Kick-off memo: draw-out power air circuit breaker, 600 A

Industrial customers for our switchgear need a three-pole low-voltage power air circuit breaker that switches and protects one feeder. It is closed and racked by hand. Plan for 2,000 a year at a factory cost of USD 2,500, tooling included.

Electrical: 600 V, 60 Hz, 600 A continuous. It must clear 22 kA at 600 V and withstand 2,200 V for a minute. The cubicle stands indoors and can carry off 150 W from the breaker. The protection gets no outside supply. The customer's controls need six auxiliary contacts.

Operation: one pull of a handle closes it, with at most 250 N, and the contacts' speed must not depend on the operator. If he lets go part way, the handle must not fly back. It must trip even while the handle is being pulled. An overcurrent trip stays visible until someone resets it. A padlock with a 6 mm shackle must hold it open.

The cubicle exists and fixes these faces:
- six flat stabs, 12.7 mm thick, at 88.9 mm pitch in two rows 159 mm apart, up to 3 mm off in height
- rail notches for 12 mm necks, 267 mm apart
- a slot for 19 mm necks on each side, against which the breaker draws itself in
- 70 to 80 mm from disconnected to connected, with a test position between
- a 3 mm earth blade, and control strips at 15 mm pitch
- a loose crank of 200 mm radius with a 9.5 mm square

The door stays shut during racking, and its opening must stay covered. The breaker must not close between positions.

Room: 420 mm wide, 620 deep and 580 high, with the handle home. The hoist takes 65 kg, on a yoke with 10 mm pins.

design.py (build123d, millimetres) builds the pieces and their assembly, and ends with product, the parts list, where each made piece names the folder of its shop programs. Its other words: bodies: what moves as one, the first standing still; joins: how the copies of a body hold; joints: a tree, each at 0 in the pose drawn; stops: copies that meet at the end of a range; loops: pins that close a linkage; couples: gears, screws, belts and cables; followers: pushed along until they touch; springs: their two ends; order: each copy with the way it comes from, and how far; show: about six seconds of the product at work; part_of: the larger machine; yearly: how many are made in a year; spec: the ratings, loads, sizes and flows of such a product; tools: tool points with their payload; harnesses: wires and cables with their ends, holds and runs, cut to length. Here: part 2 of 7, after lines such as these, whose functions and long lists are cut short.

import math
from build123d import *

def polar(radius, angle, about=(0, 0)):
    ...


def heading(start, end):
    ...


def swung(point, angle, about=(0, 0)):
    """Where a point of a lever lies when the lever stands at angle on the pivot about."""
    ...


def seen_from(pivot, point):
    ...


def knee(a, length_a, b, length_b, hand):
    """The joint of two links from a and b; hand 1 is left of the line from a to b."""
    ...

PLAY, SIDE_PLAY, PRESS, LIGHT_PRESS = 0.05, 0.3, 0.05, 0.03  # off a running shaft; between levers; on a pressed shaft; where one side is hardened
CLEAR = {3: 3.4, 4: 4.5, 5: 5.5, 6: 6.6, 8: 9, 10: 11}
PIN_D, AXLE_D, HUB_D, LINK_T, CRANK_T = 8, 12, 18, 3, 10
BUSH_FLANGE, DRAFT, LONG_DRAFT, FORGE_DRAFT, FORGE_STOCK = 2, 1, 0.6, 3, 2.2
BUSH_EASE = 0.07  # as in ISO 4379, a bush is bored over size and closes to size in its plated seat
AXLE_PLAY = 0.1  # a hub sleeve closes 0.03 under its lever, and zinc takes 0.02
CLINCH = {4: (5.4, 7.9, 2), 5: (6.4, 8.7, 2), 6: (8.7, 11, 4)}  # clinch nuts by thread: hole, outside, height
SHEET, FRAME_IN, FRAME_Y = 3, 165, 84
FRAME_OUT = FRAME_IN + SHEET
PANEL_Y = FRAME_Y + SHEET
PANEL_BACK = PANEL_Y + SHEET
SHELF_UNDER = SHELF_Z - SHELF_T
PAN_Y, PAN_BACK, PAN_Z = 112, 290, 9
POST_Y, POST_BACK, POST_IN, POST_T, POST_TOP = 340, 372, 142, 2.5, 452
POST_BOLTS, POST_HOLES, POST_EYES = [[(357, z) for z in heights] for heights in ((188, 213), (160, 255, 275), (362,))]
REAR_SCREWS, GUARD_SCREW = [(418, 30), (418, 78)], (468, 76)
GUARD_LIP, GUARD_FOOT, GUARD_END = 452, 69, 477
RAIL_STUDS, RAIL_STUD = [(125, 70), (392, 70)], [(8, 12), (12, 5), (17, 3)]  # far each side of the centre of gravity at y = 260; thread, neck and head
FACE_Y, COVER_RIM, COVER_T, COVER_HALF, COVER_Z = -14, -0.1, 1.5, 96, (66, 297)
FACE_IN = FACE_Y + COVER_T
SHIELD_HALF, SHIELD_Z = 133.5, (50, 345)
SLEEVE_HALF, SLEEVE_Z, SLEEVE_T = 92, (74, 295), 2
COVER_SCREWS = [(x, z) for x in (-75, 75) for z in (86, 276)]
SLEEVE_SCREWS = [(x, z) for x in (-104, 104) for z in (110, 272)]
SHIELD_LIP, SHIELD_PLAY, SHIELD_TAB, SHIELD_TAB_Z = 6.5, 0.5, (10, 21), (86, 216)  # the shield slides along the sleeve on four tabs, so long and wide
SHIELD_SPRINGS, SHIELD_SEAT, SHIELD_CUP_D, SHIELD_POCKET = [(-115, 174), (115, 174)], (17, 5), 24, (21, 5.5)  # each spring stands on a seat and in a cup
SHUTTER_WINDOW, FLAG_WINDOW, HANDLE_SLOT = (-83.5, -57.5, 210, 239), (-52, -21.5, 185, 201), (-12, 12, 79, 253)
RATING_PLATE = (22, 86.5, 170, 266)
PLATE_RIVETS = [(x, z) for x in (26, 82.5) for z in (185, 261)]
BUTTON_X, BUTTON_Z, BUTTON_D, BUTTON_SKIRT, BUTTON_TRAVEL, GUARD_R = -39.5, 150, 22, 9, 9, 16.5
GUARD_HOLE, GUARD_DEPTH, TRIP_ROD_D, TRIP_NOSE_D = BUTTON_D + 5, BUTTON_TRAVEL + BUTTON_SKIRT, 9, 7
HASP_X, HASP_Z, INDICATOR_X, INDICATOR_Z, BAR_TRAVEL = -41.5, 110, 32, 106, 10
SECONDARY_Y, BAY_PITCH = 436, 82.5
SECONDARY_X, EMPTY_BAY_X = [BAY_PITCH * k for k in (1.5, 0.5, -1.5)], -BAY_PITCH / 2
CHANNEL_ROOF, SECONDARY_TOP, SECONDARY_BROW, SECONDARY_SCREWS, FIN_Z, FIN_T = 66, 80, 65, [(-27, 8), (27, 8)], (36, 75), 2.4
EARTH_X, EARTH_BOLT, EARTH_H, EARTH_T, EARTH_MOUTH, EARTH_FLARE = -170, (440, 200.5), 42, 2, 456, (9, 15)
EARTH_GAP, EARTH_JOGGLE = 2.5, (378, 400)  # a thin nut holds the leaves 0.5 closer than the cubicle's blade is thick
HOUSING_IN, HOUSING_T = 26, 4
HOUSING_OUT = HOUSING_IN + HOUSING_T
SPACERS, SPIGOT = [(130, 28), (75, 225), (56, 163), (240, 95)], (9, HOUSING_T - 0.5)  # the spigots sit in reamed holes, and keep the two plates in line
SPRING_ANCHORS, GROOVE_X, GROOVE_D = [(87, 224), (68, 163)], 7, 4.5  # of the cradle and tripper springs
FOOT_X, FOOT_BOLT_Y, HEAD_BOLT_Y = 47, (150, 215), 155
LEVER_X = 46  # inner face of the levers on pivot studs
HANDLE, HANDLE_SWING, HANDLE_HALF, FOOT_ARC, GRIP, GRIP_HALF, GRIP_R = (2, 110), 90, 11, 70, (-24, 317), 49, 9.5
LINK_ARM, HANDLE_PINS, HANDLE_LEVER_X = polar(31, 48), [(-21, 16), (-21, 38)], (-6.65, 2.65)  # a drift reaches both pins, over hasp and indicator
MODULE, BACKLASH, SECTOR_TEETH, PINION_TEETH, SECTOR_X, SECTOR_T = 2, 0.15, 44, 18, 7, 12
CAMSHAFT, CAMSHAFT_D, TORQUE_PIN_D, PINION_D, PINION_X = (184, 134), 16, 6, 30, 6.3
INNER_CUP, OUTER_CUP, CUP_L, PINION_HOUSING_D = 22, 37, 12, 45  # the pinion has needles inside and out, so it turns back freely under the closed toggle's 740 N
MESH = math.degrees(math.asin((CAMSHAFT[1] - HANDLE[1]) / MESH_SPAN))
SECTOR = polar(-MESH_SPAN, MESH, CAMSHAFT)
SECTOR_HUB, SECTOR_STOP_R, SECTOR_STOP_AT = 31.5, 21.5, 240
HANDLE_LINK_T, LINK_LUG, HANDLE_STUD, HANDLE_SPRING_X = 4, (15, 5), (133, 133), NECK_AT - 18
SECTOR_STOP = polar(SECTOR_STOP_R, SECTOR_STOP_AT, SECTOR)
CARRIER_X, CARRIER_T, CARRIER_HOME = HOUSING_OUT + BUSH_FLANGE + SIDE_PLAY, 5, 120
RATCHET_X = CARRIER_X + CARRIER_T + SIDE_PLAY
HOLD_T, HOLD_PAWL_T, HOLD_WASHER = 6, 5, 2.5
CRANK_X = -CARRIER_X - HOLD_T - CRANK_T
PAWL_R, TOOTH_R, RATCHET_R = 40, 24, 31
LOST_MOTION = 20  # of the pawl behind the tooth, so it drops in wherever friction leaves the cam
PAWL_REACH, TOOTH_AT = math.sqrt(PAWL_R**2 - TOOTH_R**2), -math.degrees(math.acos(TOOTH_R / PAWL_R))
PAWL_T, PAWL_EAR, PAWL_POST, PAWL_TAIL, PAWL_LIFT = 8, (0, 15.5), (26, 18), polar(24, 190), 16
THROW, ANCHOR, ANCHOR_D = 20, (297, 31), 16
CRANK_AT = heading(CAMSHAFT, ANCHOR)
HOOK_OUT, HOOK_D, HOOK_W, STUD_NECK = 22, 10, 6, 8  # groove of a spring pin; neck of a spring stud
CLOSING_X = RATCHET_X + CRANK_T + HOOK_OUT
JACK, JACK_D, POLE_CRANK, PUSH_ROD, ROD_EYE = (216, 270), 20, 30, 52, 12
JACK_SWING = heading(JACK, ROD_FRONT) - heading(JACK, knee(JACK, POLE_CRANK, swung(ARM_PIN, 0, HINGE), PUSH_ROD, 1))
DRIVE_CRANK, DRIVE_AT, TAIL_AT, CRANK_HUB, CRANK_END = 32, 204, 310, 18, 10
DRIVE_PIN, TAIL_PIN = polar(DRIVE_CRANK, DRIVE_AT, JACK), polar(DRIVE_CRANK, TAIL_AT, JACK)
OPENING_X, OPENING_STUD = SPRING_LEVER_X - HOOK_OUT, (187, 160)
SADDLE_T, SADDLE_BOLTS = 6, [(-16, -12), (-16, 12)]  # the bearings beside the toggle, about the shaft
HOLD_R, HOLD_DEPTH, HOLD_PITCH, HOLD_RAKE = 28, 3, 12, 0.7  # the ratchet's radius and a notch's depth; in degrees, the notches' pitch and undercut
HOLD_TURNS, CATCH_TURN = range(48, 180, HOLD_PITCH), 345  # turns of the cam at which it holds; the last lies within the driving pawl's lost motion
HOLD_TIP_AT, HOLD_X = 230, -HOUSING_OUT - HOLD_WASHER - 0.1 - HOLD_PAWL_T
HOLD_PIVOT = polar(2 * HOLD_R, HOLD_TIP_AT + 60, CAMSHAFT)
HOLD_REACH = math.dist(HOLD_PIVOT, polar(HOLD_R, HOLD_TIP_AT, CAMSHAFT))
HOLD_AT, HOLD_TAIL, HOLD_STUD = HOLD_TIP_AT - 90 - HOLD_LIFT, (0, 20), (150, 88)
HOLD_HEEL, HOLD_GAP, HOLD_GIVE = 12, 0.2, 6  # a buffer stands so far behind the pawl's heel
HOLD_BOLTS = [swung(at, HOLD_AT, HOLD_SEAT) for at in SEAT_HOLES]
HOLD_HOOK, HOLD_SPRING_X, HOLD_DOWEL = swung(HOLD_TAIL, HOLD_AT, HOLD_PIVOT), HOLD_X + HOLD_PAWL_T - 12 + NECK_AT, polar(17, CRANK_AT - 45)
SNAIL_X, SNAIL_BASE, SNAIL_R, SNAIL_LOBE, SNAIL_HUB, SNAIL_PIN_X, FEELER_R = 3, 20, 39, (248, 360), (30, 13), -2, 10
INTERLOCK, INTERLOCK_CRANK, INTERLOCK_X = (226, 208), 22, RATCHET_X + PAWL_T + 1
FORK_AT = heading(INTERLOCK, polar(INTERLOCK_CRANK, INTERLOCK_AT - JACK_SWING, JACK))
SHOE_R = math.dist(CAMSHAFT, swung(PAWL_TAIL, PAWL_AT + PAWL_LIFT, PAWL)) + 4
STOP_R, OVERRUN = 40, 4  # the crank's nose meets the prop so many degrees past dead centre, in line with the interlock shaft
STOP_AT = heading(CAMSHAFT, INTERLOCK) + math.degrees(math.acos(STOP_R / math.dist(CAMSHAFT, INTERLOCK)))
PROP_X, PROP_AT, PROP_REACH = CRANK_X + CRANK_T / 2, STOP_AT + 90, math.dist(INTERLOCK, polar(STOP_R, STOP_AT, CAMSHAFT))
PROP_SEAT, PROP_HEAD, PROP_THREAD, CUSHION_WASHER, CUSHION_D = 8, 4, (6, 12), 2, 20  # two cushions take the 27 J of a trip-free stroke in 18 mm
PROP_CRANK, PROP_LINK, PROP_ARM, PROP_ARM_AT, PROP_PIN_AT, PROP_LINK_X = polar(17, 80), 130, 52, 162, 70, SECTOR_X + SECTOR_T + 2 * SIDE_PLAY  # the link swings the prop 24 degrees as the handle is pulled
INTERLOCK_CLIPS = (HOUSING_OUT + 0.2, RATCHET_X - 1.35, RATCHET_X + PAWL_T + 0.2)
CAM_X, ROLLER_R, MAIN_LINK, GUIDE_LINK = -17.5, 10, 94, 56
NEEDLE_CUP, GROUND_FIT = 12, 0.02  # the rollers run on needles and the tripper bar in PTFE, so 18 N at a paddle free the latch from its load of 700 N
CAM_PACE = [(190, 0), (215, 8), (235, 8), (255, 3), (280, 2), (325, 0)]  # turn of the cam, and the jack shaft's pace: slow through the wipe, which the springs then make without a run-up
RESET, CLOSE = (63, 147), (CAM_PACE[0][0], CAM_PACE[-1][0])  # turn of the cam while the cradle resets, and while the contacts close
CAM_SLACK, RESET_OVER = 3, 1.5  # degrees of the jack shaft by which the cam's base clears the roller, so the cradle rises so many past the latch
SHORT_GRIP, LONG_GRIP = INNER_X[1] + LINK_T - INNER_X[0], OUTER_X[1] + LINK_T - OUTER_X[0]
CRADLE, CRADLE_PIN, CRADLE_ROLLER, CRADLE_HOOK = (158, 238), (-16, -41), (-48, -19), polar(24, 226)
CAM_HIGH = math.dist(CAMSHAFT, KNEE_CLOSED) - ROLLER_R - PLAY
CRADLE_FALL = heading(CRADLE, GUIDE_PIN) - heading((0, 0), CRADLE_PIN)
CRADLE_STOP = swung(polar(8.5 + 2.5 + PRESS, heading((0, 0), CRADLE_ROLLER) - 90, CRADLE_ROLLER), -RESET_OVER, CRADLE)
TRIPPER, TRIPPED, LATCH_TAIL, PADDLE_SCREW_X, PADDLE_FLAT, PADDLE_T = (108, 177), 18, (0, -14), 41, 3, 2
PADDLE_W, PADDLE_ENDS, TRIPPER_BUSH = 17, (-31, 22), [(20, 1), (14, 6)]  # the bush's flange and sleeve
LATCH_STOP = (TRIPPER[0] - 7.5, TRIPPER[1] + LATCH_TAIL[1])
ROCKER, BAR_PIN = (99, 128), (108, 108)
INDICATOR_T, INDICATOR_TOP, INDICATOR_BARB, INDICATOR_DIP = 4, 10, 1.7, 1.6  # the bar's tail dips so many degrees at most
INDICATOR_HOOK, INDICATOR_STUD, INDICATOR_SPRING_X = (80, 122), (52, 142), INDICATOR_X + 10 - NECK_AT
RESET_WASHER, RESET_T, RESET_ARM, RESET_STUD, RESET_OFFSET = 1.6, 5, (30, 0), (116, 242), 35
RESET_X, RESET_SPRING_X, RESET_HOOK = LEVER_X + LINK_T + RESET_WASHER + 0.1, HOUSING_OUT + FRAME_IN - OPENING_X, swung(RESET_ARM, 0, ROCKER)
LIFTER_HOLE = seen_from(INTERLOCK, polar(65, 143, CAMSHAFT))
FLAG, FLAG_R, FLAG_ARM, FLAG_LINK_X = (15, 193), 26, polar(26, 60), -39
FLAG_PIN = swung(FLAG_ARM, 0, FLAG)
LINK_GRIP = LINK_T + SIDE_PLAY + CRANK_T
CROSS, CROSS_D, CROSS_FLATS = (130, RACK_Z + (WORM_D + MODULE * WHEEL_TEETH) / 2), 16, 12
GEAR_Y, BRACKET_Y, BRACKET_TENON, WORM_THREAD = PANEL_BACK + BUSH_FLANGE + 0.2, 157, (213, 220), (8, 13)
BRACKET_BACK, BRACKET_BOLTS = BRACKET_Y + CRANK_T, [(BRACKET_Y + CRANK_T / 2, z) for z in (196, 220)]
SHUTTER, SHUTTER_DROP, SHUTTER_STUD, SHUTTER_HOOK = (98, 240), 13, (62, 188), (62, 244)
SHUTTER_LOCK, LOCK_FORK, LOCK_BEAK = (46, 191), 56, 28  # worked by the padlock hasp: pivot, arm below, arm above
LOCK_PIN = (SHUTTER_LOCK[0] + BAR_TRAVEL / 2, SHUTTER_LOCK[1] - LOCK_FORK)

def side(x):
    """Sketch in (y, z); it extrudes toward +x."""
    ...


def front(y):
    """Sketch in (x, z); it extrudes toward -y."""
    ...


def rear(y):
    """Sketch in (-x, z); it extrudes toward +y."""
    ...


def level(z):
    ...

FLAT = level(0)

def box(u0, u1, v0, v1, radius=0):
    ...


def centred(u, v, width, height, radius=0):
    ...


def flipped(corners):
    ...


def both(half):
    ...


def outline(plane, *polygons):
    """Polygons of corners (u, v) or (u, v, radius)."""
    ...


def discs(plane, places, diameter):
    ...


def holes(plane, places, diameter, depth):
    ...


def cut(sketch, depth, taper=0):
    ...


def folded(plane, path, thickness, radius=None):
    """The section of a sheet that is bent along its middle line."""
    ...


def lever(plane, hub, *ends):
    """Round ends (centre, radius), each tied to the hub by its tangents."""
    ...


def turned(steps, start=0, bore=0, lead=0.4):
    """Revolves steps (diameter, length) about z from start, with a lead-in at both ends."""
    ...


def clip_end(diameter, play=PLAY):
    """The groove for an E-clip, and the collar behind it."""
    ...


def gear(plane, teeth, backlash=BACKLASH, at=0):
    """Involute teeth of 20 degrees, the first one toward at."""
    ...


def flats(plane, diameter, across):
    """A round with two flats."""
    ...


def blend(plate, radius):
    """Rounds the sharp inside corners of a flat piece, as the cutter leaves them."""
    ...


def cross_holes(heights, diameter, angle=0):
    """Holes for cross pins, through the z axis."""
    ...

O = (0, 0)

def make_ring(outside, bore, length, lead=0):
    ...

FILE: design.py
def make_guard_bar():
    """Its lip lies in a slot of the secondary blocks, and its arms on the side plates."""
    wall, deck, bend = FRAME_IN - SHEET / 2, SECONDARY_TOP + SHEET / 2, 1.5 * SHEET
    root, top, crest = GUARD_LIP + bend + 1, deck - bend - 0.5, SECONDARY_TOP + SHEET
    with BuildPart() as bar:
        extrude(outline(side(FRAME_IN), box(root, GUARD_END, GUARD_FOOT, crest)), -SHEET)
        mirror(about=Plane.YZ)
        extrude(folded(level(GUARD_FOOT), [(-wall, root), (-wall, GUARD_LIP), (wall, GUARD_LIP), (wall, root)], SHEET), top - GUARD_FOOT)
        extrude(folded(side(0), [(SECONDARY_Y + 0.5, deck), (GUARD_LIP, deck), (GUARD_LIP, GUARD_FOOT)], SHEET), FRAME_IN - 2 * SHEET, both=True)
        holes(level(SECONDARY_TOP), [(bay + x, SECONDARY_Y + y) for bay in SECONDARY_X for x, y in SECONDARY_SCREWS], 4, SHEET)
        holes(side(-FRAME_IN), [GUARD_SCREW], CLINCH[5][0], 2 * FRAME_IN)
    return bar.part


def make_key_plate():
    """Keeps the breaker out of a cubicle of another rating."""
    with BuildPart() as plate:
        extrude(outline(FLAT, centred(0, 0, 30, 52, 2)), SHEET)
        holes(FLAT, [(0, z - EARTH_BOLT[1]) for _, z in POST_BOLTS], CLEAR[6], SHEET)
    return plate.part


def make_rail_stud():  # its neck lies in a notch of the cubicle's rail
    with BuildPart() as stud:
        turned(RAIL_STUD, start=-RAIL_STUD[0][1])
    return stud.part


def make_spring_stud():
    with BuildPart() as stud:
        turned([(8, 11), (12, FRAME_IN - OPENING_X - HOOK_W / 2), (STUD_NECK, HOOK_W), (12, 2)], start=-11)
    return stud.part


def bush(bore, outside, length):
    with BuildPart() as flanged:
        turned([(outside + 4, BUSH_FLANGE), (outside + PRESS, length)], start=-BUSH_FLANGE, bore=bore + BUSH_EASE, lead=0.3)
    return flanged.part


def make_jack_bush():
    return bush(JACK_D, JACK_D + 5, SHEET)


def make_shaft_bush():
    return bush(CROSS_D, CROSS_D + 4, SHEET)


def make_worm_bush():
    return bush(AXLE_D, AXLE_D + 4, SHEET)


def earth_leaf(seat, hand):
    """It lies on the face x = seat, joggles over to its side of the gap, and flares toward hand at the mouth."""
    heel, x = seat + hand * EARTH_T / 2, EARTH_X + hand * (EARTH_GAP + EARTH_T) / 2
    path = [(heel, POST_Y + 6), (heel, EARTH_JOGGLE[0]), (x, EARTH_JOGGLE[1]), (x, EARTH_MOUTH), (x + hand * EARTH_FLARE[0], EARTH_MOUTH + EARTH_FLARE[1])]
    with BuildPart() as leaf:
        extrude(folded(level(EARTH_BOLT[1]), path, EARTH_T), EARTH_H / 2, both=True)
        holes(side(0), POST_BOLTS, CLEAR[6], 2 * EARTH_X)
        holes(side(0), [EARTH_BOLT], CLEAR[5], 2 * EARTH_X)
    return leaf.part


def make_earth_blade():
    return earth_leaf(POST_T - FRAME_IN, 1)


def make_earth_jaw():
    return earth_leaf(-FRAME_OUT, -1)


# ---------------------------------------------------------------- front
def sleeve_half(hand):
    wall, roof = SLEEVE_HALF - SLEEVE_T / 2, SLEEVE_Z[1] - SLEEVE_T / 2
    tab, flange = FACE_IN + SLEEVE_T / 2, PANEL_Y - SLEEVE_T / 2
    with BuildPart() as sleeve:
        extrude(folded(front(PANEL_Y - 6), [(0.25, roof), (wall, roof), (wall, SLEEVE_Z[0])], SLEEVE_T), PANEL_Y - FACE_IN - 12)
        for z in {z for _, z in COVER_SCREWS}:
            extrude(folded(level(z), [(wall, 0), (wall, tab), (68, tab)], SLEEVE_T), 7, both=True)
        for foot, height in ((98, 60), (250, 34)):
            extrude(folded(level(foot), [(wall, 70), (wall, flange), (112, flange)], SLEEVE_T), height)
        holes(front(FACE_IN), COVER_SCREWS, CLINCH[4][0], -SLEEVE_T)
        holes(front(PANEL_Y), SLEEVE_SCREWS, CLEAR[5], SLEEVE_T)
        if hand < 0:
            mirror(about=Plane.YZ, mode=Mode.REPLACE)
    return sleeve.part


def make_left_sleeve_half():
    return sleeve_half(-1)


def make_right_sleeve_half():
    return sleeve_half(1)


def make_shield():
    """It hangs on the sleeve's roof, with a toe under each of its walls."""
    skin, lip, (foot, top), (length, width) = COVER_T / 2, SHIELD_LIP, SHIELD_Z, SHIELD_TAB
    edge, sill, relief = SLEEVE_HALF + SHIELD_PLAY, SLEEVE_Z[0] - SHIELD_PLAY, 2
    toe = [(SLEEVE_HALF + 3, foot), (SLEEVE_HALF + 3, sill - 4.5), (SLEEVE_HALF - 6, sill - 4.5, 1), (SLEEVE_HALF - 6, sill, 1), (edge, sill)]
    with BuildPart() as shield:
        extrude(outline(rear(0), both([(SHIELD_HALF - 3, top - 4), (SHIELD_HALF - 3, foot), *toe, (edge, SLEEVE_Z[1] + SHIELD_PLAY, 3)])), COVER_T)
        cut(outline(rear(0), *[centred(0, z, 2 * COVER_HALF, width + 2 * relief) for z in SHIELD_TAB_Z]), COVER_T)
        with BuildPart():
            extrude(folded(level(foot), [(SHIELD_HALF - 8, skin), (SHIELD_HALF - skin, skin), (SHIELD_HALF - skin, lip)], COVER_T), top - foot - 4)
            extrude(outline(side(SHIELD_HALF), box(3.5, lip, top - 5, top - 0.2)), -COVER_T)
            extrude(outline(level(top), box(SHIELD_HALF - 4, SHIELD_HALF - COVER_T - 0.7, 3.5, lip)), -COVER_T)
            for z in SHIELD_TAB_Z:
                extrude(folded(level(z), [(edge + 8, skin), (edge + skin, skin), (edge + skin, length)], COVER_T), width / 2, both=True)
            mirror(about=Plane.YZ)
        extrude(folded(side(0), [(skin, top - 8), (skin, top - skin), (lip, top - skin)], COVER_T), SHIELD_HALF - 3, both=True)
    return shield.part


def make_spring_seat():
    return make_ring(SHIELD_SEAT[0], 7, SHIELD_SEAT[1])


def make_spring_cup():
    bore, depth = SHIELD_POCKET
    with BuildPart() as cup:
        turned([(SHIELD_CUP_D + 2, COVER_T), (SHIELD_CUP_D + PRESS, depth)], start=-COVER_T)
        holes(level(-COVER_T), [O], bore, depth)
    return cup.part


def escutcheon_pan(inset, rim):
    """The escutcheon's outside, or what lies inset within it, from its face back to y = rim."""
    with BuildPart(mode=Mode.PRIVATE) as pan:
        extrude(outline(front(rim), box(inset - COVER_HALF, COVER_HALF - inset, COVER_Z[0] + inset, COVER_Z[1] - inset, 8 - inset)), rim - FACE_Y - inset)
        fillet(pan.edges().group_by(Axis.Y)[0], 5 - inset)
    return pan.part


def make_escutcheon():
    with BuildPart() as cover:
        add(escutcheon_pan(0, COVER_RIM))
        add(escutcheon_pan(COVER_T, COVER_RIM), mode=Mode.SUBTRACT)
        inside = front(FACE_IN)
        cut(outline(inside, box(*SHUTTER_WINDOW, 1), box(*FLAG_WINDOW, 1), box(*HANDLE_SLOT, 3),
                    box(HASP_X - 0.3, HASP_X + LINK_T + 0.3, HASP_Z - 12.3, HASP_Z + 12.3), box(INDICATOR_X - 0.3, INDICATOR_X + INDICATOR_T + 0.3, INDICATOR_Z - 8.3, INDICATOR_Z + 8.3)), COVER_T)
        holes(inside, [(BUTTON_X, BUTTON_Z)], GUARD_HOLE, COVER_T)
        holes(inside, COVER_SCREWS, CLEAR[4], COVER_T)
        holes(inside, PLATE_RIVETS, 2.1, COVER_T)
        holes(inside, [(HASP_X - 15, HASP_Z - 8)], 3, COVER_T)
    return cover.part


def make_rating_plate():
    with BuildPart() as plate:
        extrude(outline(front(0), box(*RATING_PLATE, 1.5)), 0.5)
        holes(front(0), PLATE_RIVETS, 2.1, 0.5)
    return plate.part


STEM = [(HANDLE[1], 2 * HANDLE_HALF, -28, -8), (150, 20.5, -28, -7), (200, 16, -28.5, -9), (250, 13, -29, -15), (285, 11.5, -29.5, -16)]  # z, width, front, back
NECK = [(285, 11.5, -29.5, -16), (295, 12, -29.5, -17), (302, 17, -29.5, -18), (306.5, 36, -29.5, -18.5), (312, 62, -27.5, -20.5)]


def stem_section(z, width, fore, back):
    """Widest at the parting line, in the plane of the grip's axis, and drafted from there to the back."""
    radius, slope = GRIP[0] - fore, math.tan(math.radians(2))
    return outline(level(z - HANDLE[1]), both([(width / 2 + radius * slope, fore - HANDLE[0], radius), (width / 2 - (back - GRIP[0]) * slope, back - HANDLE[0], 2.5)]))


def make_handle(drilled=True):
    grip, top = seen_from(HANDLE, GRIP), HANDLE_PINS[-1][1] + 6
    with BuildPart() as handle:
        for rows in (STEM, NECK):
            loft([stem_section(*row) for row in rows])
        with BuildSketch(Plane((0, *grip))) as bar:
            with BuildLine():
                ThreePointArc((6 - GRIP_HALF, 6), (0, GRIP_R), (GRIP_HALF - 6, 6))
                RadiusArc((GRIP_HALF - 6, 6), (GRIP_HALF, 0), 6.2)
                RadiusArc((-GRIP_HALF, 0), (6 - GRIP_HALF, 6), 6.2)
                Line((-GRIP_HALF, 0), (GRIP_HALF, 0))
            make_face()
        revolve(bar.sketch, Axis((0, *grip), (1, 0, 0)))
        revolve(stem_section(*STEM[0]), Axis.X, FOOT_ARC)
        with BuildPart(mode=Mode.SUBTRACT) as pocket:  # cored for each lever, with a rib between
            extrude(outline(rear(-27), *[box(x - 0.2, x + 4.2, -14.5, top) for x in HANDLE_LEVER_X]), 27, taper=-DRAFT)
            extrude(outline(side(0), [(-26, top + 5), (-26, 10, 4), (-13, -13, 4), (0, -14), (0, top + 5)]), HANDLE_HALF, both=True, mode=Mode.INTERSECT)
            fillet(pocket.edges().filter_by_position(Axis.Y, -27, -9), 1.5)
        if drilled:
            holes(side(-HANDLE_HALF), HANDLE_PINS, 4, 2 * HANDLE_HALF)
    return handle.part


def guard_room():
    """What the button moves in; it is open behind, so the escutcheon comes off over the button."""
    return revolve(outline(Plane.XZ, [(0, 2), (BUTTON_D / 2 + 0.35, 2), (BUTTON_D / 2 + 0.1, -GUARD_DEPTH), (0, -GUARD_DEPTH)]), Axis.Z, mode=Mode.PRIVATE)


def make_button_guard():
    """Two tongues snap behind the escutcheon, and the button then keeps them from giving way."""
    wall, catch = GUARD_HOLE / 2 - 0.1, -COVER_T - 0.1
    with BuildPart() as guard:
        revolve(outline(Plane.XZ, [(wall - 1, catch), (wall + 0.7, catch), (wall + 0.7, catch - 0.6), (wall - 1, catch - 7)]), Axis.Z)
        extrude(outline(FLAT, centred(0, 0, 2 * GUARD_R, 6)), -GUARD_DEPTH, mode=Mode.INTERSECT)
        revolve(outline(Plane.XZ, [(0, 2), (14, 2, 1), (GUARD_R, 1), (GUARD_R, 0), (wall, 0), (wall, -GUARD_DEPTH, 1), (0, -GUARD_DEPTH)]), Axis.Z)
        add(guard_room(), mode=Mode.SUBTRACT)
        cut(outline(side(-GUARD_R), both([(4.5, 0), (4.5, -14, 0.7), (3, -14, 0.7), (3, catch)])), 2 * GUARD_R)
    return guard.part


def make_trip_button():
    rim, seat = BUTTON_D / 2 - 0.1, TRIP_ROD_D / 2 + 0.02
    with BuildPart() as button:
        revolve(outline(Plane.XZ, [(0, 2), (rim - 0.15, 1.2, 1.5), (rim, -BUTTON_SKIRT), (rim - 1.8, -BUTTON_SKIRT), (rim - 2, -1, 0.5), (seat + 1.8, -1, 0.5), (seat + 1.6, -BUTTON_SKIRT),
                                   (seat + 0.08, -BUTTON_SKIRT), (seat, -1, 0.4), (0, -1)]), Axis.Z)
    return button.part


COLLAR_Y = 57


def make_trip_rod():
    """Its shoulder ends the button's travel on the front panel."""
    start, shoulder, nose = FACE_Y + 1, PANEL_Y - BUTTON_TRAVEL, TRIPPER[0] - PADDLE_FLAT - PADDLE_T - 0.7
    groove, width = clip_end(PIN_D)[0]
    with BuildPart() as rod:
        turned([(TRIP_ROD_D, COLLAR_Y - width - start), (groove, width), (TRIP_ROD_D, shoulder - COLLAR_Y), (TRIP_NOSE_D, PANEL_BACK - shoulder), (groove, width),
                (TRIP_NOSE_D, nose - PANEL_BACK - width)], start=start, lead=0)
        fillet(rod.edges().sort_by(Axis.Z)[-1], 3)
        chamfer(rod.edges().sort_by(Axis.Z)[0], 0.4)
    return rod.part


def make_hasp():
    shoulder, tail, ear = FACE_IN + BAR_TRAVEL, BAR_PIN[1] - HASP_Z, (LOCK_PIN[0], LOCK_PIN[1] - HASP_Z)
    with BuildPart() as hasp:
        extrude(outline(FLAT, [(FACE_Y - 15, 0, 3), (FACE_Y - 9, 12, 2), (shoulder, 12), (shoulder, 15), (PANEL_Y, 15), (PANEL_Y, tail + 6), (BAR_PIN[0] + 6, tail + 6, 2), (BAR_PIN[0] + 6, tail - 6, 2),
                               (PANEL_Y, tail - 6), (PANEL_Y, -15), (shoulder, -15), (shoulder, -12), (FACE_Y - 9, -12, 2)]), LINK_T)
        extrude(lever(FLAT, ((ear[0], 0), 14), (ear, 5.5)), LINK_T)  # drives the shutter lock
        cut(outline(FLAT, centred(FACE_Y + 6, 0, 7, 14, 3.5)), LINK_T)  # for the padlock
        holes(FLAT, [(BAR_PIN[0], tail), ear], 4, LINK_T)
    return hasp.part


def make_trip_indicator():
    """Its barb hooks behind the front panel, until the yoke's pin rides up the ramp in its fork and presses the tail down."""
    shoulder, top, pin, ear = FACE_IN + BAR_TRAVEL + 0.15, INDICATOR_TOP, BAR_PIN[0], (INDICATOR_HOOK[0], INDICATOR_HOOK[1] - INDICATOR_Z)
    nose = [(shoulder, -top), (shoulder, -8), (FACE_Y - 4, -8, 1.5), (FACE_Y - 4, 8, 1.5), (shoulder, 8), (shoulder, top)]
    lug = [(ear[0] - 10, top, 3), (ear[0] - 5, ear[1] + 6, 4), (PANEL_Y - 0.7, ear[1] + 6, 4), (PANEL_Y - 0.7, top)]
    barb = [(PANEL_BACK, top), (PANEL_BACK, top + INDICATOR_BARB), (PANEL_BACK + 12, top + INDICATOR_BARB, 1), (PANEL_BACK + 12, 7.3, 1)]
    fork = [(pin - 13.5, 7.3, 1.5), (pin - 13.5, 3.7, 1.5), (pin - 4.8, -0.3, 5), (pin + 4, -0.3, 1), (pin + 4, -8, 2), (shoulder + 14, -8), (shoulder + 10, -top)]
    with BuildPart() as bar:
        extrude(outline(FLAT, nose + lug + barb + fork), INDICATOR_T)
        holes(FLAT, [ear], 4, INDICATOR_T)
    return bar.part


def make_flag():
    left, right = FLAG_WINDOW[0] - 1 + LEVER_X + LINK_T, FLAG_WINDOW[1] + 1 + LEVER_X + LINK_T
    wedge = outline(FLAT, [O, polar(60, 98), polar(60, 155), polar(60, 207)])
    with BuildSketch() as drum:
        Circle(FLAG_R)
        Circle(FLAG_R - 3.3, mode=Mode.SUBTRACT)
        add(wedge, mode=Mode.INTERSECT)
    with BuildPart() as flag:
        extrude(discs(FLAT, [O], 2 * FLAG_R - 2) & wedge, LINK_T)
        extrude(lever(FLAT, (O, 9), (FLAG_ARM, 8)), LINK_T)
        blend(flag, 2)
        extrude(discs(FLAT, [FLAG_ARM], 13.5), CRANK_T - SIDE_PLAY, taper=DRAFT)
        for reach in (left, right):
            extrude(drum.sketch, reach, taper=DRAFT)
        fillet(flag.edges().filter_by(GeomType.CIRCLE).filter_by_position(Axis.Z, LINK_T - 0.1, LINK_T + 0.1).filter_by(lambda edge: 6 < edge.radius < 7 or 10 < edge.radius < FLAG_R - 2), 0.6)
        cut(discs(level(CRANK_T), [O, FLAG_ARM], PIN_D + 0.35), -CRANK_T, taper=LONG_DRAFT)
    return flag.part


FLAG_SPAN, FLAG_LINK_AT = math.dist(FLAG_PIN, TAIL_PIN), heading(FLAG_PIN, TAIL_PIN)
BLOCKING_PIN = (128, 9.7)  # while the contacts are closed, it stops the shutter after 1 degree of lift


def make_flag_link():
    with BuildPart() as link:
        extrude(outline(FLAT, [(0, 4), (0, -4), (40, -8), (FLAG_SPAN - 40, -8), (FLAG_SPAN, -4), (FLAG_SPAN, 4)]), LINK_T)
        extrude(discs(FLAT, [O, (FLAG_SPAN, 0)], 15), LINK_T)
        extrude(outline(FLAT, [(BLOCKING_PIN[0] - 9, 0), (BLOCKING_PIN[0] + 9, 0), (BLOCKING_PIN[0] + 5, BLOCKING_PIN[1] + 5, 4), (BLOCKING_PIN[0] - 5, BLOCKING_PIN[1] + 5, 4)]), LINK_T)
        holes(FLAT, [O, (FLAG_SPAN, 0)], PIN_D, LINK_T)
        holes(FLAT, [BLOCKING_PIN], 4, LINK_T)
    return link.part


# ---------------------------------------------------------------- mechanism
def housing_plate(hand):
    web, foot, head, saddle = HOUSING_IN + HOUSING_T / 2, PAN_Z + 9, SHELF_UNDER - 9, JACK_D / 2 + 1
    with BuildPart() as plate:
        face = side(HOUSING_IN)
        extrude(outline(face, [(118, foot), (ANCHOR[0] + 15, foot, 3), (ANCHOR[0] + 15, 44, 10), (270, 66, 10), (240, 150, 20), (240, 220, 20),
                               (232, JACK[1] - saddle, 1), (JACK[0] - saddle, JACK[1] - saddle, saddle), (JACK[0] - saddle, JACK[1] + saddle, saddle),
                               (232, JACK[1] + saddle, 1), (232, head - 2, 3), (176, head - 2), (170, head), (126, head, 5), (100, 256, 10), (64, 238, 10), (50, FLAG[1] + 9, 8),
                               (FLAG[0] - 9, FLAG[1] + 9, 8), (FLAG[0] - 9, FLAG[1] - 9, 8), (45, FLAG[1] - 15, 8), (45, 135, 10), (HANDLE[0] - 13, HANDLE[1] + 13, 10),
                               (HANDLE[0] - 13, HANDLE[1] - 13, 10), (96, HANDLE[1] - 13, 3), (104, 80, 5), (118, 78, 2)]), HOUSING_T)
        extrude(folded(front(235), [(web, foot + 1), (web, PAN_Z + HOUSING_T / 2), (FOOT_X + 10, PAN_Z + HOUSING_T / 2)], HOUSING_T), 110)
        extrude(folded(front(HEAD_BOLT_Y), [(web, head - 1), (web, SHELF_UNDER - HOUSING_T / 2), (FOOT_X + 10, SHELF_UNDER - HOUSING_T / 2)], HOUSING_T), 13, both=True)
        holes(level(PAN_Z), [(FOOT_X, y) for y in FOOT_BOLT_Y], CLEAR[6], HOUSING_T)
        holes(level(SHELF_UNDER), [(FOOT_X, HEAD_BOLT_Y)], CLINCH[6][0], -HOUSING_T)
        holes(face, [HANDLE, SECTOR, SECTOR_STOP, CRADLE, HOLD_PIVOT, INTERLOCK], AXLE_D, HOUSING_T)
        holes(face, [TRIPPER], TRIPPER_BUSH[1][0], HOUSING_T)
        holes(face, [ANCHOR], ANCHOR_D + 0.3, HOUSING_T)
        holes(face, SPACERS, SPIGOT[0], HOUSING_T)
        holes(face, [swung(at, 0, JACK) for at in SADDLE_BOLTS], CLEAR[6], HOUSING_T)
        holes(face, SPRING_ANCHORS, 4.8, HOUSING_T)
        holes(face, [CROSS], CROSS_D + SIDE_PLAY, HOUSING_T)
        if hand > 0:
            holes(face, [CAMSHAFT], PINION_HOUSING_D, HOUSING_T)
            holes(face, [ROCKER, RESET_STUD], 8.2, HOUSING_T)
            holes(face, [INDICATOR_STUD], 4, HOUSING_T)
        else:
            holes(face, [CAMSHAFT], CAMSHAFT_D + 4, HOUSING_T)
            holes(face, [ROCKER, FLAG, SHUTTER, SHUTTER_LOCK], PIN_D, HOUSING_T)
            holes(face, [LATCH_STOP, CRADLE_STOP, SHUTTER_STUD, HOLD_STUD, HANDLE_STUD], 5, HOUSING_T)
            holes(face, HOLD_BOLTS, CLEAR[8], HOUSING_T)
            cut(outline(face, box(BRACKET_Y - 0.15, BRACKET_BACK + 0.15, BRACKET_TENON[0] - 0.15, BRACKET_TENON[1] + 0.15, 0.3)), HOUSING_T)
            mirror(about=Plane.YZ, mode=Mode.REPLACE)
    return plate.part


def make_left_housing_plate():
    return housing_plate(-1)


def make_right_housing_plate():
    return housing_plate(1)


SPACER_TAPPED = 19


def make_spacer():
    spigot, end = (SPIGOT[0] - 0.04, SPIGOT[1]), HOUSING_IN + SPIGOT[1]
    with BuildPart() as spacer:
        turned([spigot, (12, 2 * HOUSING_IN), spigot], start=-end)
        holes(level(-end), [O], 6, SPACER_TAPPED)
        holes(level(end), [O], 6, -SPACER_TAPPED)
    return spacer.part


def make_jack_saddle():
    """Open to the rear, where the shaft goes in; push rods and toggle press it forward and up."""
    seat = (JACK_D + PLAY) / 2
    jaw = [(-seat, seat, seat), (12, seat, 1), (12, 18, 3), (-23, 19, 7)]
    with BuildPart() as saddle:
        extrude(outline(FLAT, jaw + [(y, -z, radius) for y, z, radius in reversed(jaw)]), SADDLE_T)
        holes(FLAT, SADDLE_BOLTS, 6, SADDLE_T)
    return saddle.part


def make_spring_anchor():
    with BuildPart() as anchor:
        turned([(GROOVE_D, HOUSING_T), (6, 2 * HOUSING_IN - 0.2), (GROOVE_D, HOUSING_T)], start=0.1 - HOUSING_OUT)
        revolve(outline(Plane.XZ, centred(GROOVE_D, GROOVE_X, GROOVE_D, 2)), Axis.Z, mode=Mode.SUBTRACT)
    return anchor.part


def headed_pin(diameter, grip, play=PLAY, end_play=0.2):
    with BuildPart() as pin:
        turned([(diameter + 4, 1.5), (diameter - play, grip + end_play), *clip_end(diameter, max(play, PLAY))], start=-1.5)
    return pin.part


def make_axle():
    return headed_pin(AXLE_D, 2 * HOUSING_OUT, AXLE_PLAY)


def make_pawl_axle():
    return headed_pin(AXLE_D, HOUSING_OUT - HOLD_X, AXLE_PLAY)


def make_long_pin():
    return headed_pin(PIN_D, LONG_GRIP, GROUND_FIT)


def make_short_pin():
    return headed_pin(PIN_D, SHORT_GRIP, GROUND_FIT)


def make_link_pin():
    return headed_pin(PIN_D, LINK_GRIP)


def make_pivot_stud():
    with BuildPart() as stud:
        turned([(PIN_D + PRESS, HOUSING_T), (11, LEVER_X - HOUSING_OUT), (PIN_D - PLAY, LINK_T + 0.2), *clip_end(PIN_D)], start=-HOUSING_T)
    return stud.part

def make_reset_stud():
    with BuildPart() as stud:
        turned([(8, 9.5), (12, LEVER_X - HOUSING_OUT), (PIN_D - PLAY, RESET_X + RESET_T + 0.2 - LEVER_X), *clip_end(PIN_D)], start=-9.5)
    return stud.part


def make_feeler_stud():
    """Pressed into the sector: its collar meets the snail, and its journal carries the handle link."""
    journal = HANDLE_LINK_T + 0.4
    with BuildPart() as stud:
        turned([(PIN_D + LIGHT_PRESS, SECTOR_T - 0.5), (2 * FEELER_R, SECTOR_X - journal / 2), (PIN_D - PLAY, journal), *clip_end(PIN_D)], start=0.5 - SECTOR_T)
    return stud.part


def make_spring_pin():
    with BuildPart() as pin:
        turned([(HOOK_D + PRESS, CRANK_T - 0.5), (HOOK_D + 4, HOOK_OUT - HOOK_W / 2), (HOOK_D, HOOK_W), (HOOK_D + 4, 2)], start=0.5 - CRANK_T)
    return pin.part


def make_anchor_rod():
    groove, width = clip_end(ANCHOR_D)[0]
    clip = HOUSING_OUT + 0.2
    end = [(ANCHOR_D, 3), (HOOK_D, HOOK_W), (ANCHOR_D, CLOSING_X - HOOK_W / 2 - clip - width), (groove, width)]
    with BuildPart() as anchor:
        turned([*end, (ANCHOR_D, 2 * clip), *reversed(end)], start=-CLOSING_X - HOOK_W / 2 - 3)
    return anchor.part


def make_hub_sleeve():
    return make_ring(HUB_D + PRESS, AXLE_D, 2 * (HOUSING_IN - SIDE_PLAY), lead=0.5)


def make_handle_lever():
    with BuildPart() as plate:
        extrude(lever(FLAT, (O, 13.5), (LINK_ARM, 8), *[(pin, 4.5) for pin in HANDLE_PINS]), 4)
        blend(plate, 3)
        holes(FLAT, [O], HUB_D, 4)
        holes(FLAT, [LINK_ARM], PIN_D, 4)
        holes(FLAT, HANDLE_PINS, 4, 4)
    return plate.part


def plain_link(span, width, thickness):
    with BuildPart() as link:
        extrude(lever(FLAT, (O, width / 2), ((span, 0), width / 2)), thickness)
        holes(FLAT, [O, (span, 0)], PIN_D + PLAY, thickness)
    return link.part


def make_handle_link():
    span = SECTOR[0] - HANDLE[0]
    with BuildPart() as link:
        extrude(lever(FLAT, (O, 8), ((span, 0), 8), (LINK_LUG, 6)), HANDLE_LINK_T)
        blend(link, 3)
        holes(FLAT, [O, (span, 0)], PIN_D + PLAY, HANDLE_LINK_T)
        holes(FLAT, [LINK_LUG], 5, HANDLE_LINK_T)
    return link.part


def make_prop_link():
    """Waisted to pass the sector's hub."""
    with BuildPart() as link:
        extrude(outline(FLAT, box(0, PROP_LINK, -5, 5)), HANDLE_LINK_T)
        extrude(discs(FLAT, [O, (PROP_LINK, 0)], 15), HANDLE_LINK_T)
        blend(link, 5)
        holes(FLAT, [O, (PROP_LINK, 0)], PIN_D + PLAY, HANDLE_LINK_T)
    return link.part


def make_main_link():
    return plain_link(MAIN_LINK, 17, LINK_T)


def make_guide_link():
    return plain_link(GUIDE_LINK, 17, LINK_T)


def make_sector(toothed=True):
    tooth = 360 / SECTOR_TEETH
    with BuildPart() as sector:
        extrude(discs(FLAT, [O], MODULE * (SECTOR_TEETH + 2)), SECTOR_T)
        extrude(outline(FLAT, [O, polar(90, MESH - 12.5 * tooth), polar(90, MESH - 5 * tooth), polar(90, MESH + 1.5 * tooth)]), SECTOR_T, mode=Mode.INTERSECT)
        extrude(discs(FLAT, [O], 2 * SECTOR_HUB), SECTOR_T)
        extrude(lever(FLAT, (O, 14), (LINK_ARM, 8)), SECTOR_T)
        blend(sector, 3.5)
        if toothed:
            extrude(gear(FLAT, SECTOR_TEETH, at=MESH), SECTOR_T, mode=Mode.INTERSECT)
        with BuildSketch() as slot:
            SlotArc(Edge.make_circle(SECTOR_STOP_R, start_angle=SECTOR_STOP_AT - HANDLE_SWING, end_angle=SECTOR_STOP_AT), AXLE_D + 0.1)
        extrude(slot.sketch, SECTOR_T, mode=Mode.SUBTRACT)
        holes(FLAT, [O], HUB_D, SECTOR_T)
        holes(FLAT, [LINK_ARM, PROP_CRANK], PIN_D, SECTOR_T)
    return sector.part


PINION_T, PINION_LAND, PINION_SEAT = SECTOR_T + 1, 0.7, (PINION_D - 1, 26)
PINION_JOURNAL = (PINION_T + PINION_LAND, CARRIER_X - PINION_X)


def make_pinion():
    shoulder, seat = PINION_JOURNAL
    with BuildPart() as pinion:
        extrude(gear(FLAT, PINION_TEETH, at=MESH + 180 / PINION_TEETH - CARRIER_HOME), PINION_T)
        turned([(PINION_D + 0.18, shoulder), (PINION_D - GROUND_FIT, seat - shoulder)], lead=0)
        fillet(pinion.edges().filter_by(GeomType.CIRCLE).filter_by_position(Axis.Z, PINION_T - 0.01, PINION_T + 0.01).sort_by(SortBy.RADIUS)[0], 0.4)
        extrude(flats(level(seat), PINION_SEAT[0] + PRESS, PINION_SEAT[1]), CARRIER_T)
        holes(FLAT, [O], INNER_CUP, seat + CARRIER_T)
    return pinion.part


def make_pinion_housing():
    with BuildPart() as housing:
        turned([(PINION_HOUSING_D + 4, BUSH_FLANGE), (PINION_HOUSING_D + PRESS, CUP_L - BUSH_FLANGE)], start=-BUSH_FLANGE, bore=OUTER_CUP - LIGHT_PRESS, lead=0.3)
    return housing.part


def make_pawl_carrier():
    post_at = swung(PAWL_POST, TOOTH_AT - 90, (PAWL_R, 0))
    with BuildPart() as carrier:
        extrude(lever(FLAT, (O, 20), ((PAWL_R, 0), 9), (post_at, 6)), CARRIER_T)
        blend(carrier, 4)
        cut(flats(FLAT, *PINION_SEAT), CARRIER_T)
        holes(FLAT, [(PAWL_R, 0)], PIN_D, CARRIER_T)
        holes(FLAT, [post_at], 4, CARRIER_T)
    return carrier.part


def make_pawl():
    ear = PAWL_EAR[1] + 1.5
    with BuildPart() as pawl:
        extrude(lever(FLAT, (O, 7.5), (PAWL_TAIL, 4)), PAWL_T)
        extrude(outline(FLAT, [(0, 0.1), (PAWL_REACH - 0.1, 0.1), (PAWL_REACH - 0.1, 6, 1), (1.5, 6), (1.5, ear, 1), (-1.5, ear, 1), (-1.5, 6)]), PAWL_T)
        blend(pawl, 2)
        holes(side(-2), [(PAWL_EAR[1] - 2.5, PAWL_T / 2)], 3, 4)
        holes(FLAT, [O], PIN_D, PAWL_T)
    return pawl.part


CAM_PIN_AT, TOOTH_FACE = 30, CARRIER_HOME + TOOTH_AT - LOST_MOTION
TOOTH_RELIEF = swung((TOOTH_R + 0.5, 1), TOOTH_FACE)


def make_ratchet():
    """One tooth for the pawl; it is also the right spring's crank."""
    with BuildPart() as ratchet:
        extrude(discs(FLAT, [O], 2 * RATCHET_R), CRANK_T)
        cut(outline(FLAT, [O, polar(40, TOOTH_FACE), *[swung(corner, TOOTH_FACE + LOST_MOTION) for corner in ((40, 30), (TOOTH_R, 30), (TOOTH_R, 0))]]), CRANK_T)
        extrude(discs(FLAT, [O], 2 * TOOTH_R), CRANK_T)
        holes(FLAT, [TOOTH_RELIEF], 4, CRANK_T)
        holes(FLAT, [O], CAMSHAFT_D, CRANK_T)
        holes(FLAT, [polar(THROW, CRANK_AT)], HOOK_D, CRANK_T)
        cross_holes([CRANK_T / 2], TORQUE_PIN_D, CAM_PIN_AT)
    return ratchet.part


def make_spring_crank():
    """The left spring's crank, with the nose that the stop prop catches."""
    with BuildPart() as crank:
        extrude(lever(FLAT, (O, 15), (polar(THROW, CRANK_AT), CRANK_END), (HOLD_DOWEL, 9)), CRANK_T)
        extrude(lever(FLAT, (polar(THROW, CRANK_AT), CRANK_END), (HOLD_DOWEL, 9)), CRANK_T)
        extrude(lever(FLAT.rotated((0, 0, STOP_AT + OVERRUN)), ((0, 7.5), 7), ((STOP_R, 5), 5)), CRANK_T)
        blend(crank, 5)
        holes(FLAT, [O], CAMSHAFT_D, CRANK_T)
        holes(FLAT, [polar(THROW, CRANK_AT)], HOOK_D, CRANK_T)
        holes(FLAT, [HOLD_DOWEL], PIN_D, CRANK_T)
        cross_holes([CRANK_T / 2], TORQUE_PIN_D, CAM_PIN_AT)
    return crank.part


def make_holding_ratchet():
    """Dowelled to the spring crank. One long notch spans the cam's rest, so the pawl is down before the cushions throw the cam back."""
    root, first, ramp = HOLD_R - HOLD_DEPTH, HOLD_TURNS[0], HOLD_PITCH - 1
    notch = [(root, -HOLD_RAKE, 0.2), (HOLD_R + HOLD_DEPTH, HOLD_RAKE, 0), (HOLD_R + HOLD_DEPTH, ramp, 0), (HOLD_R, ramp, 0)]
    long_notch = [(0, 0), (root, CATCH_TURN - HOLD_RAKE), (HOLD_R + HOLD_DEPTH, CATCH_TURN + HOLD_RAKE), (40, first - 1), (HOLD_R, first - 1), (root, first - HOLD_PITCH)]
    with BuildPart() as ratchet:
        extrude(discs(FLAT, [O], 2 * HOLD_R), HOLD_T)
        cut(outline(FLAT, [polar(r, HOLD_TIP_AT + turn) for r, turn in long_notch]), HOLD_T)
        extrude(discs(FLAT, [O], 2 * root), HOLD_T)
        cut(outline(FLAT, *[[(*polar(r, HOLD_TIP_AT + turn + angle), corner) for r, angle, corner in notch] for turn in HOLD_TURNS]), HOLD_T)
        holes(FLAT, [O], CAMSHAFT_D, HOLD_T)
        holes(FLAT, [HOLD_DOWEL], PIN_D, HOLD_T)
    return ratchet.part


def make_holding_pawl():
    """A strut along the ratchet's tangent, so the load draws it into the undercut notch. Its slot lets it give way into its buffer."""
    tip, eye = HOLD_REACH - 0.2, AXLE_D / 2 + PLAY
    with BuildPart() as pawl:
        extrude(lever(FLAT, (O, HOLD_HEEL), (HOLD_TAIL, 5)), HOLD_PAWL_T)
        extrude(outline(FLAT, [(0, -HOLD_HEEL), (12, -HOLD_HEEL, 10), (20, -3, 10), (tip - 7, HOLD_DEPTH, 4), (tip, -0.1, 0.2), (tip - 2.4, 14, 4), (0, 14)]), HOLD_PAWL_T)
        blend(pawl, 3)
        cut(outline(FLAT, box(-eye, eye + HOLD_GIVE, -eye, eye, eye)), HOLD_PAWL_T)
        holes(FLAT, [HOLD_TAIL], 4, HOLD_PAWL_T)
    return pawl.part


def from_interlock(radius, angle, corner=0):
    """A place about the camshaft, as the interlock's levers see it while the contacts are closed."""
    return (*seen_from(INTERLOCK, polar(radius, angle, CAMSHAFT)), corner)


def make_stop_prop():
    """A tappet that slides through the interlock shaft's head; a lock nut on its shoulder keeps the cushions pressed."""
    with BuildPart() as prop:
        turned([(CUSHION_D, PROP_HEAD), (PIN_D - PLAY, PROP_REACH + PROP_SEAT - PROP_HEAD), PROP_THREAD], start=-PROP_REACH)
        fillet(prop.faces().filter_by(Axis.Z).sort_by(Axis.Z)[1].inner_wires()[0].edges(), 0.8)
    return prop.part


def make_pawl_lifter():
    """Its shoe holds the pawl's tail down until the pawl is past the tooth, so the handle swings idle."""
    shoe = [(78, 100, 60), (75, 128, 60), (SHOE_R + 12, 148, 3), (SHOE_R - 1, 148), (SHOE_R - 1, 110), (66, 96, 10)]
    with BuildPart() as lifter:
        extrude(discs(FLAT, [O], 21), PAWL_T)
        extrude(outline(FLAT, [(0, 7), *[from_interlock(*corner) for corner in shoe], (0, -9)]), PAWL_T)
        extrude(outline(FLAT.rotated((0, 0, FORK_AT - 90)), both([(7, 0), (10, 34, 10), (10, 48, 2), (PIN_D / 2 + 0.15, 48, 1), (PIN_D / 2 + 0.15, 35, 4)])), PAWL_T)
        blend(lifter, 4)
        holes(FLAT, [seen_from(INTERLOCK, CAMSHAFT)], 2 * SHOE_R, PAWL_T)
        holes(FLAT, [O], AXLE_D, PAWL_T)
        holes(FLAT, [LIFTER_HOLE], 4, PAWL_T)
    return lifter.part


def make_interlock_shaft():
    groove, width = clip_end(AXLE_D)[0]
    head, end = -HOUSING_OUT - 0.2, PROP_X - CUSHION_D / 2
    seat = box(PROP_SEAT, CUSHION_D, end, head)
    with BuildPart() as shaft:
        turned([(CUSHION_D, head - end), (AXLE_D - PLAY, INTERLOCK_CLIPS[-1] + 3 - head)], start=end)
        revolve(outline(Plane.XZ, *[box(groove / 2, AXLE_D, x, x + width) for x in INTERLOCK_CLIPS]), Axis.Z, mode=Mode.SUBTRACT)
        cut(outline(front(CUSHION_D), seat, flipped(seat)), 2 * CUSHION_D)
        cross_holes([PROP_X], PIN_D)
        cross_holes([SECTOR_X + SECTOR_T / 2], 4, PROP_PIN_AT - PROP_AT)
    return shaft.part


def make_prop_arm():
    end = polar(PROP_ARM, PROP_ARM_AT)
    with BuildPart() as arm:
        extrude(lever(FLAT, (O, 10), (end, 8)), SECTOR_T)
        holes(FLAT, [O], AXLE_D, SECTOR_T)
        holes(FLAT, [end], PIN_D, SECTOR_T)
        cross_holes([SECTOR_T / 2], 4, PROP_PIN_AT)
    return arm.part


def make_snail():
    with BuildPart() as snail:
        extrude(discs(FLAT, [O], 2 * SNAIL_R), LINK_T)
        extrude(outline(FLAT, [O, *[polar(2 * SNAIL_R, angle) for angle in (SNAIL_LOBE[0], sum(SNAIL_LOBE) / 2, SNAIL_LOBE[1])]]), LINK_T, mode=Mode.INTERSECT)
        extrude(lever(FLAT, (O, SNAIL_BASE), *[(polar(SNAIL_R - FEELER_R, angle), FEELER_R) for angle in SNAIL_LOBE]), LINK_T)
        holes(FLAT, [O], SNAIL_HUB[0] + 0.1, LINK_T)
    return snail.part


def make_snail_hub():
    with BuildPart() as hub:
        turned([SNAIL_HUB], start=SNAIL_X + LINK_T - SNAIL_HUB[1], bore=CAMSHAFT_D)
        cross_holes([SNAIL_PIN_X], 4)
    return hub.part


def make_camshaft():
    with BuildPart() as shaft:
        turned([(CAMSHAFT_D - GROUND_FIT, RATCHET_X + CRANK_T - CRANK_X)], start=CRANK_X)
        cross_holes([x + CRANK_T / 2 for x in (CRANK_X, RATCHET_X)], TORQUE_PIN_D)
        cross_holes([CAM_X + CRANK_T / 2], TORQUE_PIN_D, 90)
        cross_holes([SNAIL_PIN_X], 4)
    return shaft.part


def share(turn, phase):
    return min(max((turn - phase[0]) / (phase[1] - phase[0]), 0), 1)


def cam_lift(turn):
    """The area under the pace, as far as that turn."""
    stretches = [(end - start, first, last, share(turn, (start, end))) for (start, first), (end, last) in zip(CAM_PACE, CAM_PACE[1:])]
    return sum(span * done * (first + (last - first) * done / 2) for span, first, last, done in stretches)


def jack_turn(turn):
    """The cam's law; above zero the dampers hold the jack shaft."""
    return CAM_SLACK * share(turn, RESET) - (JACK_SWING + CAM_SLACK) * cam_lift(turn) / cam_lift(CLOSE[1])


def roller_path(turn):
    """The centre of the toggle's roller, as the cam sees it."""
    guide_pin, drive_pin = swung(CRADLE_PIN, CRADLE_FALL * (1 - share(turn, RESET)), CRADLE), polar(DRIVE_CRANK, DRIVE_AT + jack_turn(turn), JACK)
    return swung(seen_from(CAMSHAFT, knee(guide_pin, GUIDE_LINK, drive_pin, MAIN_LINK, -1)), turn)


def cam_track(phase, points=16):
    turns = [phase[0] + (phase[1] - phase[0]) * k / points for k in range(1, points)]
    return [polar(ROLLER_R + PLAY, heading(roller_path(turn - 0.5), roller_path(turn + 0.5)) + 90, roller_path(turn)) for turn in turns]


def make_closing_cam():
    drop, rest, rise, dwell = (heading(O, roller_path(turn)) for turn in (RESET[0] - 2, RESET[1], *CLOSE))
    low = math.hypot(*roller_path(RESET[1])) - ROLLER_R - PLAY
    with BuildPart() as cam:
        with BuildSketch():
            with BuildLine():
                Spline(polar(CAM_HIGH, drop), *cam_track(RESET), polar(low, rest))
                CenterArc(O, low, rest, (rise - rest) % 360)
                Spline(polar(low, rise), *cam_track(CLOSE, 25), polar(CAM_HIGH, dwell), tangents=[polar(1, rise + 90), polar(1, dwell + 90)])
                CenterArc(O, CAM_HIGH, dwell, (drop - dwell) % 360)
            make_face()
        extrude(amount=CRANK_T)
        holes(FLAT, [O], CAMSHAFT_D, CRANK_T)
        cross_holes([CRANK_T / 2], TORQUE_PIN_D, CAM_PIN_AT - 90)  # comes out where the track is lightly loaded
    return cam.part


def make_roller():
    return make_ring(2 * ROLLER_R, NEEDLE_CUP, CRANK_T, lead=0.4)


def make_cradle_plate():
    with BuildPart() as plate:
        extrude(lever(FLAT, (O, 14), (CRADLE_PIN, 8.5), (CRADLE_ROLLER, 8.5)), LINK_T)
        blend(plate, 5)
        holes(FLAT, [O], HUB_D, LINK_T)
        holes(FLAT, [CRADLE_PIN, CRADLE_ROLLER], PIN_D, LINK_T)
        holes(FLAT, [CRADLE_HOOK], 5, LINK_T)
    return plate.part


def make_trip_latch():
    """Its tip is an arc about the tripper bar, so the roller's load doesn't turn it."""
    roller = seen_from(TRIPPER, swung(CRADLE_ROLLER, 0, CRADLE))
    reach = math.hypot(*roller) - ROLLER_R - PLAY
    with BuildPart() as latch:
        extrude(outline(FLAT, [(-8, 0), (8, 0), (4, reach + 2), (-5, reach + 2)]), CRANK_T - 1)
        extrude(discs(FLAT, [O], 2 * reach), CRANK_T - 1, mode=Mode.INTERSECT)
        extrude(discs(FLAT, [O], 21), CRANK_T - 1)
        extrude(lever(FLAT, (O, 5), (LATCH_TAIL, 5)), CRANK_T - 1)
        blend(latch, 3.5)
        holes(FLAT, [O], AXLE_D, CRANK_T)
        holes(FLAT, [LATCH_TAIL], 5, CRANK_T)
        cross_holes([CRANK_T / 2 - 0.5], 4)
    return latch.part


def make_tripper_bar():
    shoulder, end = PADDLE_SCREW_X - PADDLE_W / 2, PADDLE_SCREW_X + PADDLE_W / 2
    with BuildPart() as bar:
        turned([(AXLE_D - PLAY, 2 * end)], start=-end)
        cut(outline(side(-PADDLE_FLAT), box(-7, 7, shoulder, end), box(-7, 7, -end, -shoulder)), -AXLE_D)
        cross_holes([CAM_X + CRANK_T / 2, -PADDLE_SCREW_X, PADDLE_SCREW_X], 4)
    return bar.part


def make_trip_paddle():
    with BuildPart() as paddle:
        extrude(outline(side(-PADDLE_FLAT), box(*PADDLE_ENDS, -PADDLE_W / 2, PADDLE_W / 2, 1)), -PADDLE_T)
        cross_holes([0], CLEAR[4])
    return paddle.part


def make_rocker():
    """Turns the outward move of the hasp or the latch's plunger into a push on a paddle."""
    fork = heading(ROCKER, BAR_PIN)
    with BuildPart() as rocker:
        extrude(lever(FLAT, (O, 7.5), ((-0.5, 20), 4), (polar(21, fork), 5.5)), LINK_T)
        cut(lever(FLAT, (polar(18, fork), 2.1), (polar(30, fork), 2.1)), LINK_T)
        holes(FLAT, [O], PIN_D + 0.2, LINK_T)
    return rocker.part


def make_jack_shaft():
    with BuildPart() as shaft:
        turned([(JACK_D - PLAY, 2 * FRAME_OUT)], start=-FRAME_OUT, lead=0.8)
    return shaft.part


def jack_crank(end):
    with BuildPart() as crank:
        extrude(lever(FLAT, (O, CRANK_HUB), (end, CRANK_END)), CRANK_T)
        holes(FLAT, [O], JACK_D, CRANK_T)
        holes(FLAT, [end], PIN_D, CRANK_T)
    return crank.part


def make_pole_crank():
    return jack_crank((POLE_CRANK, 0))
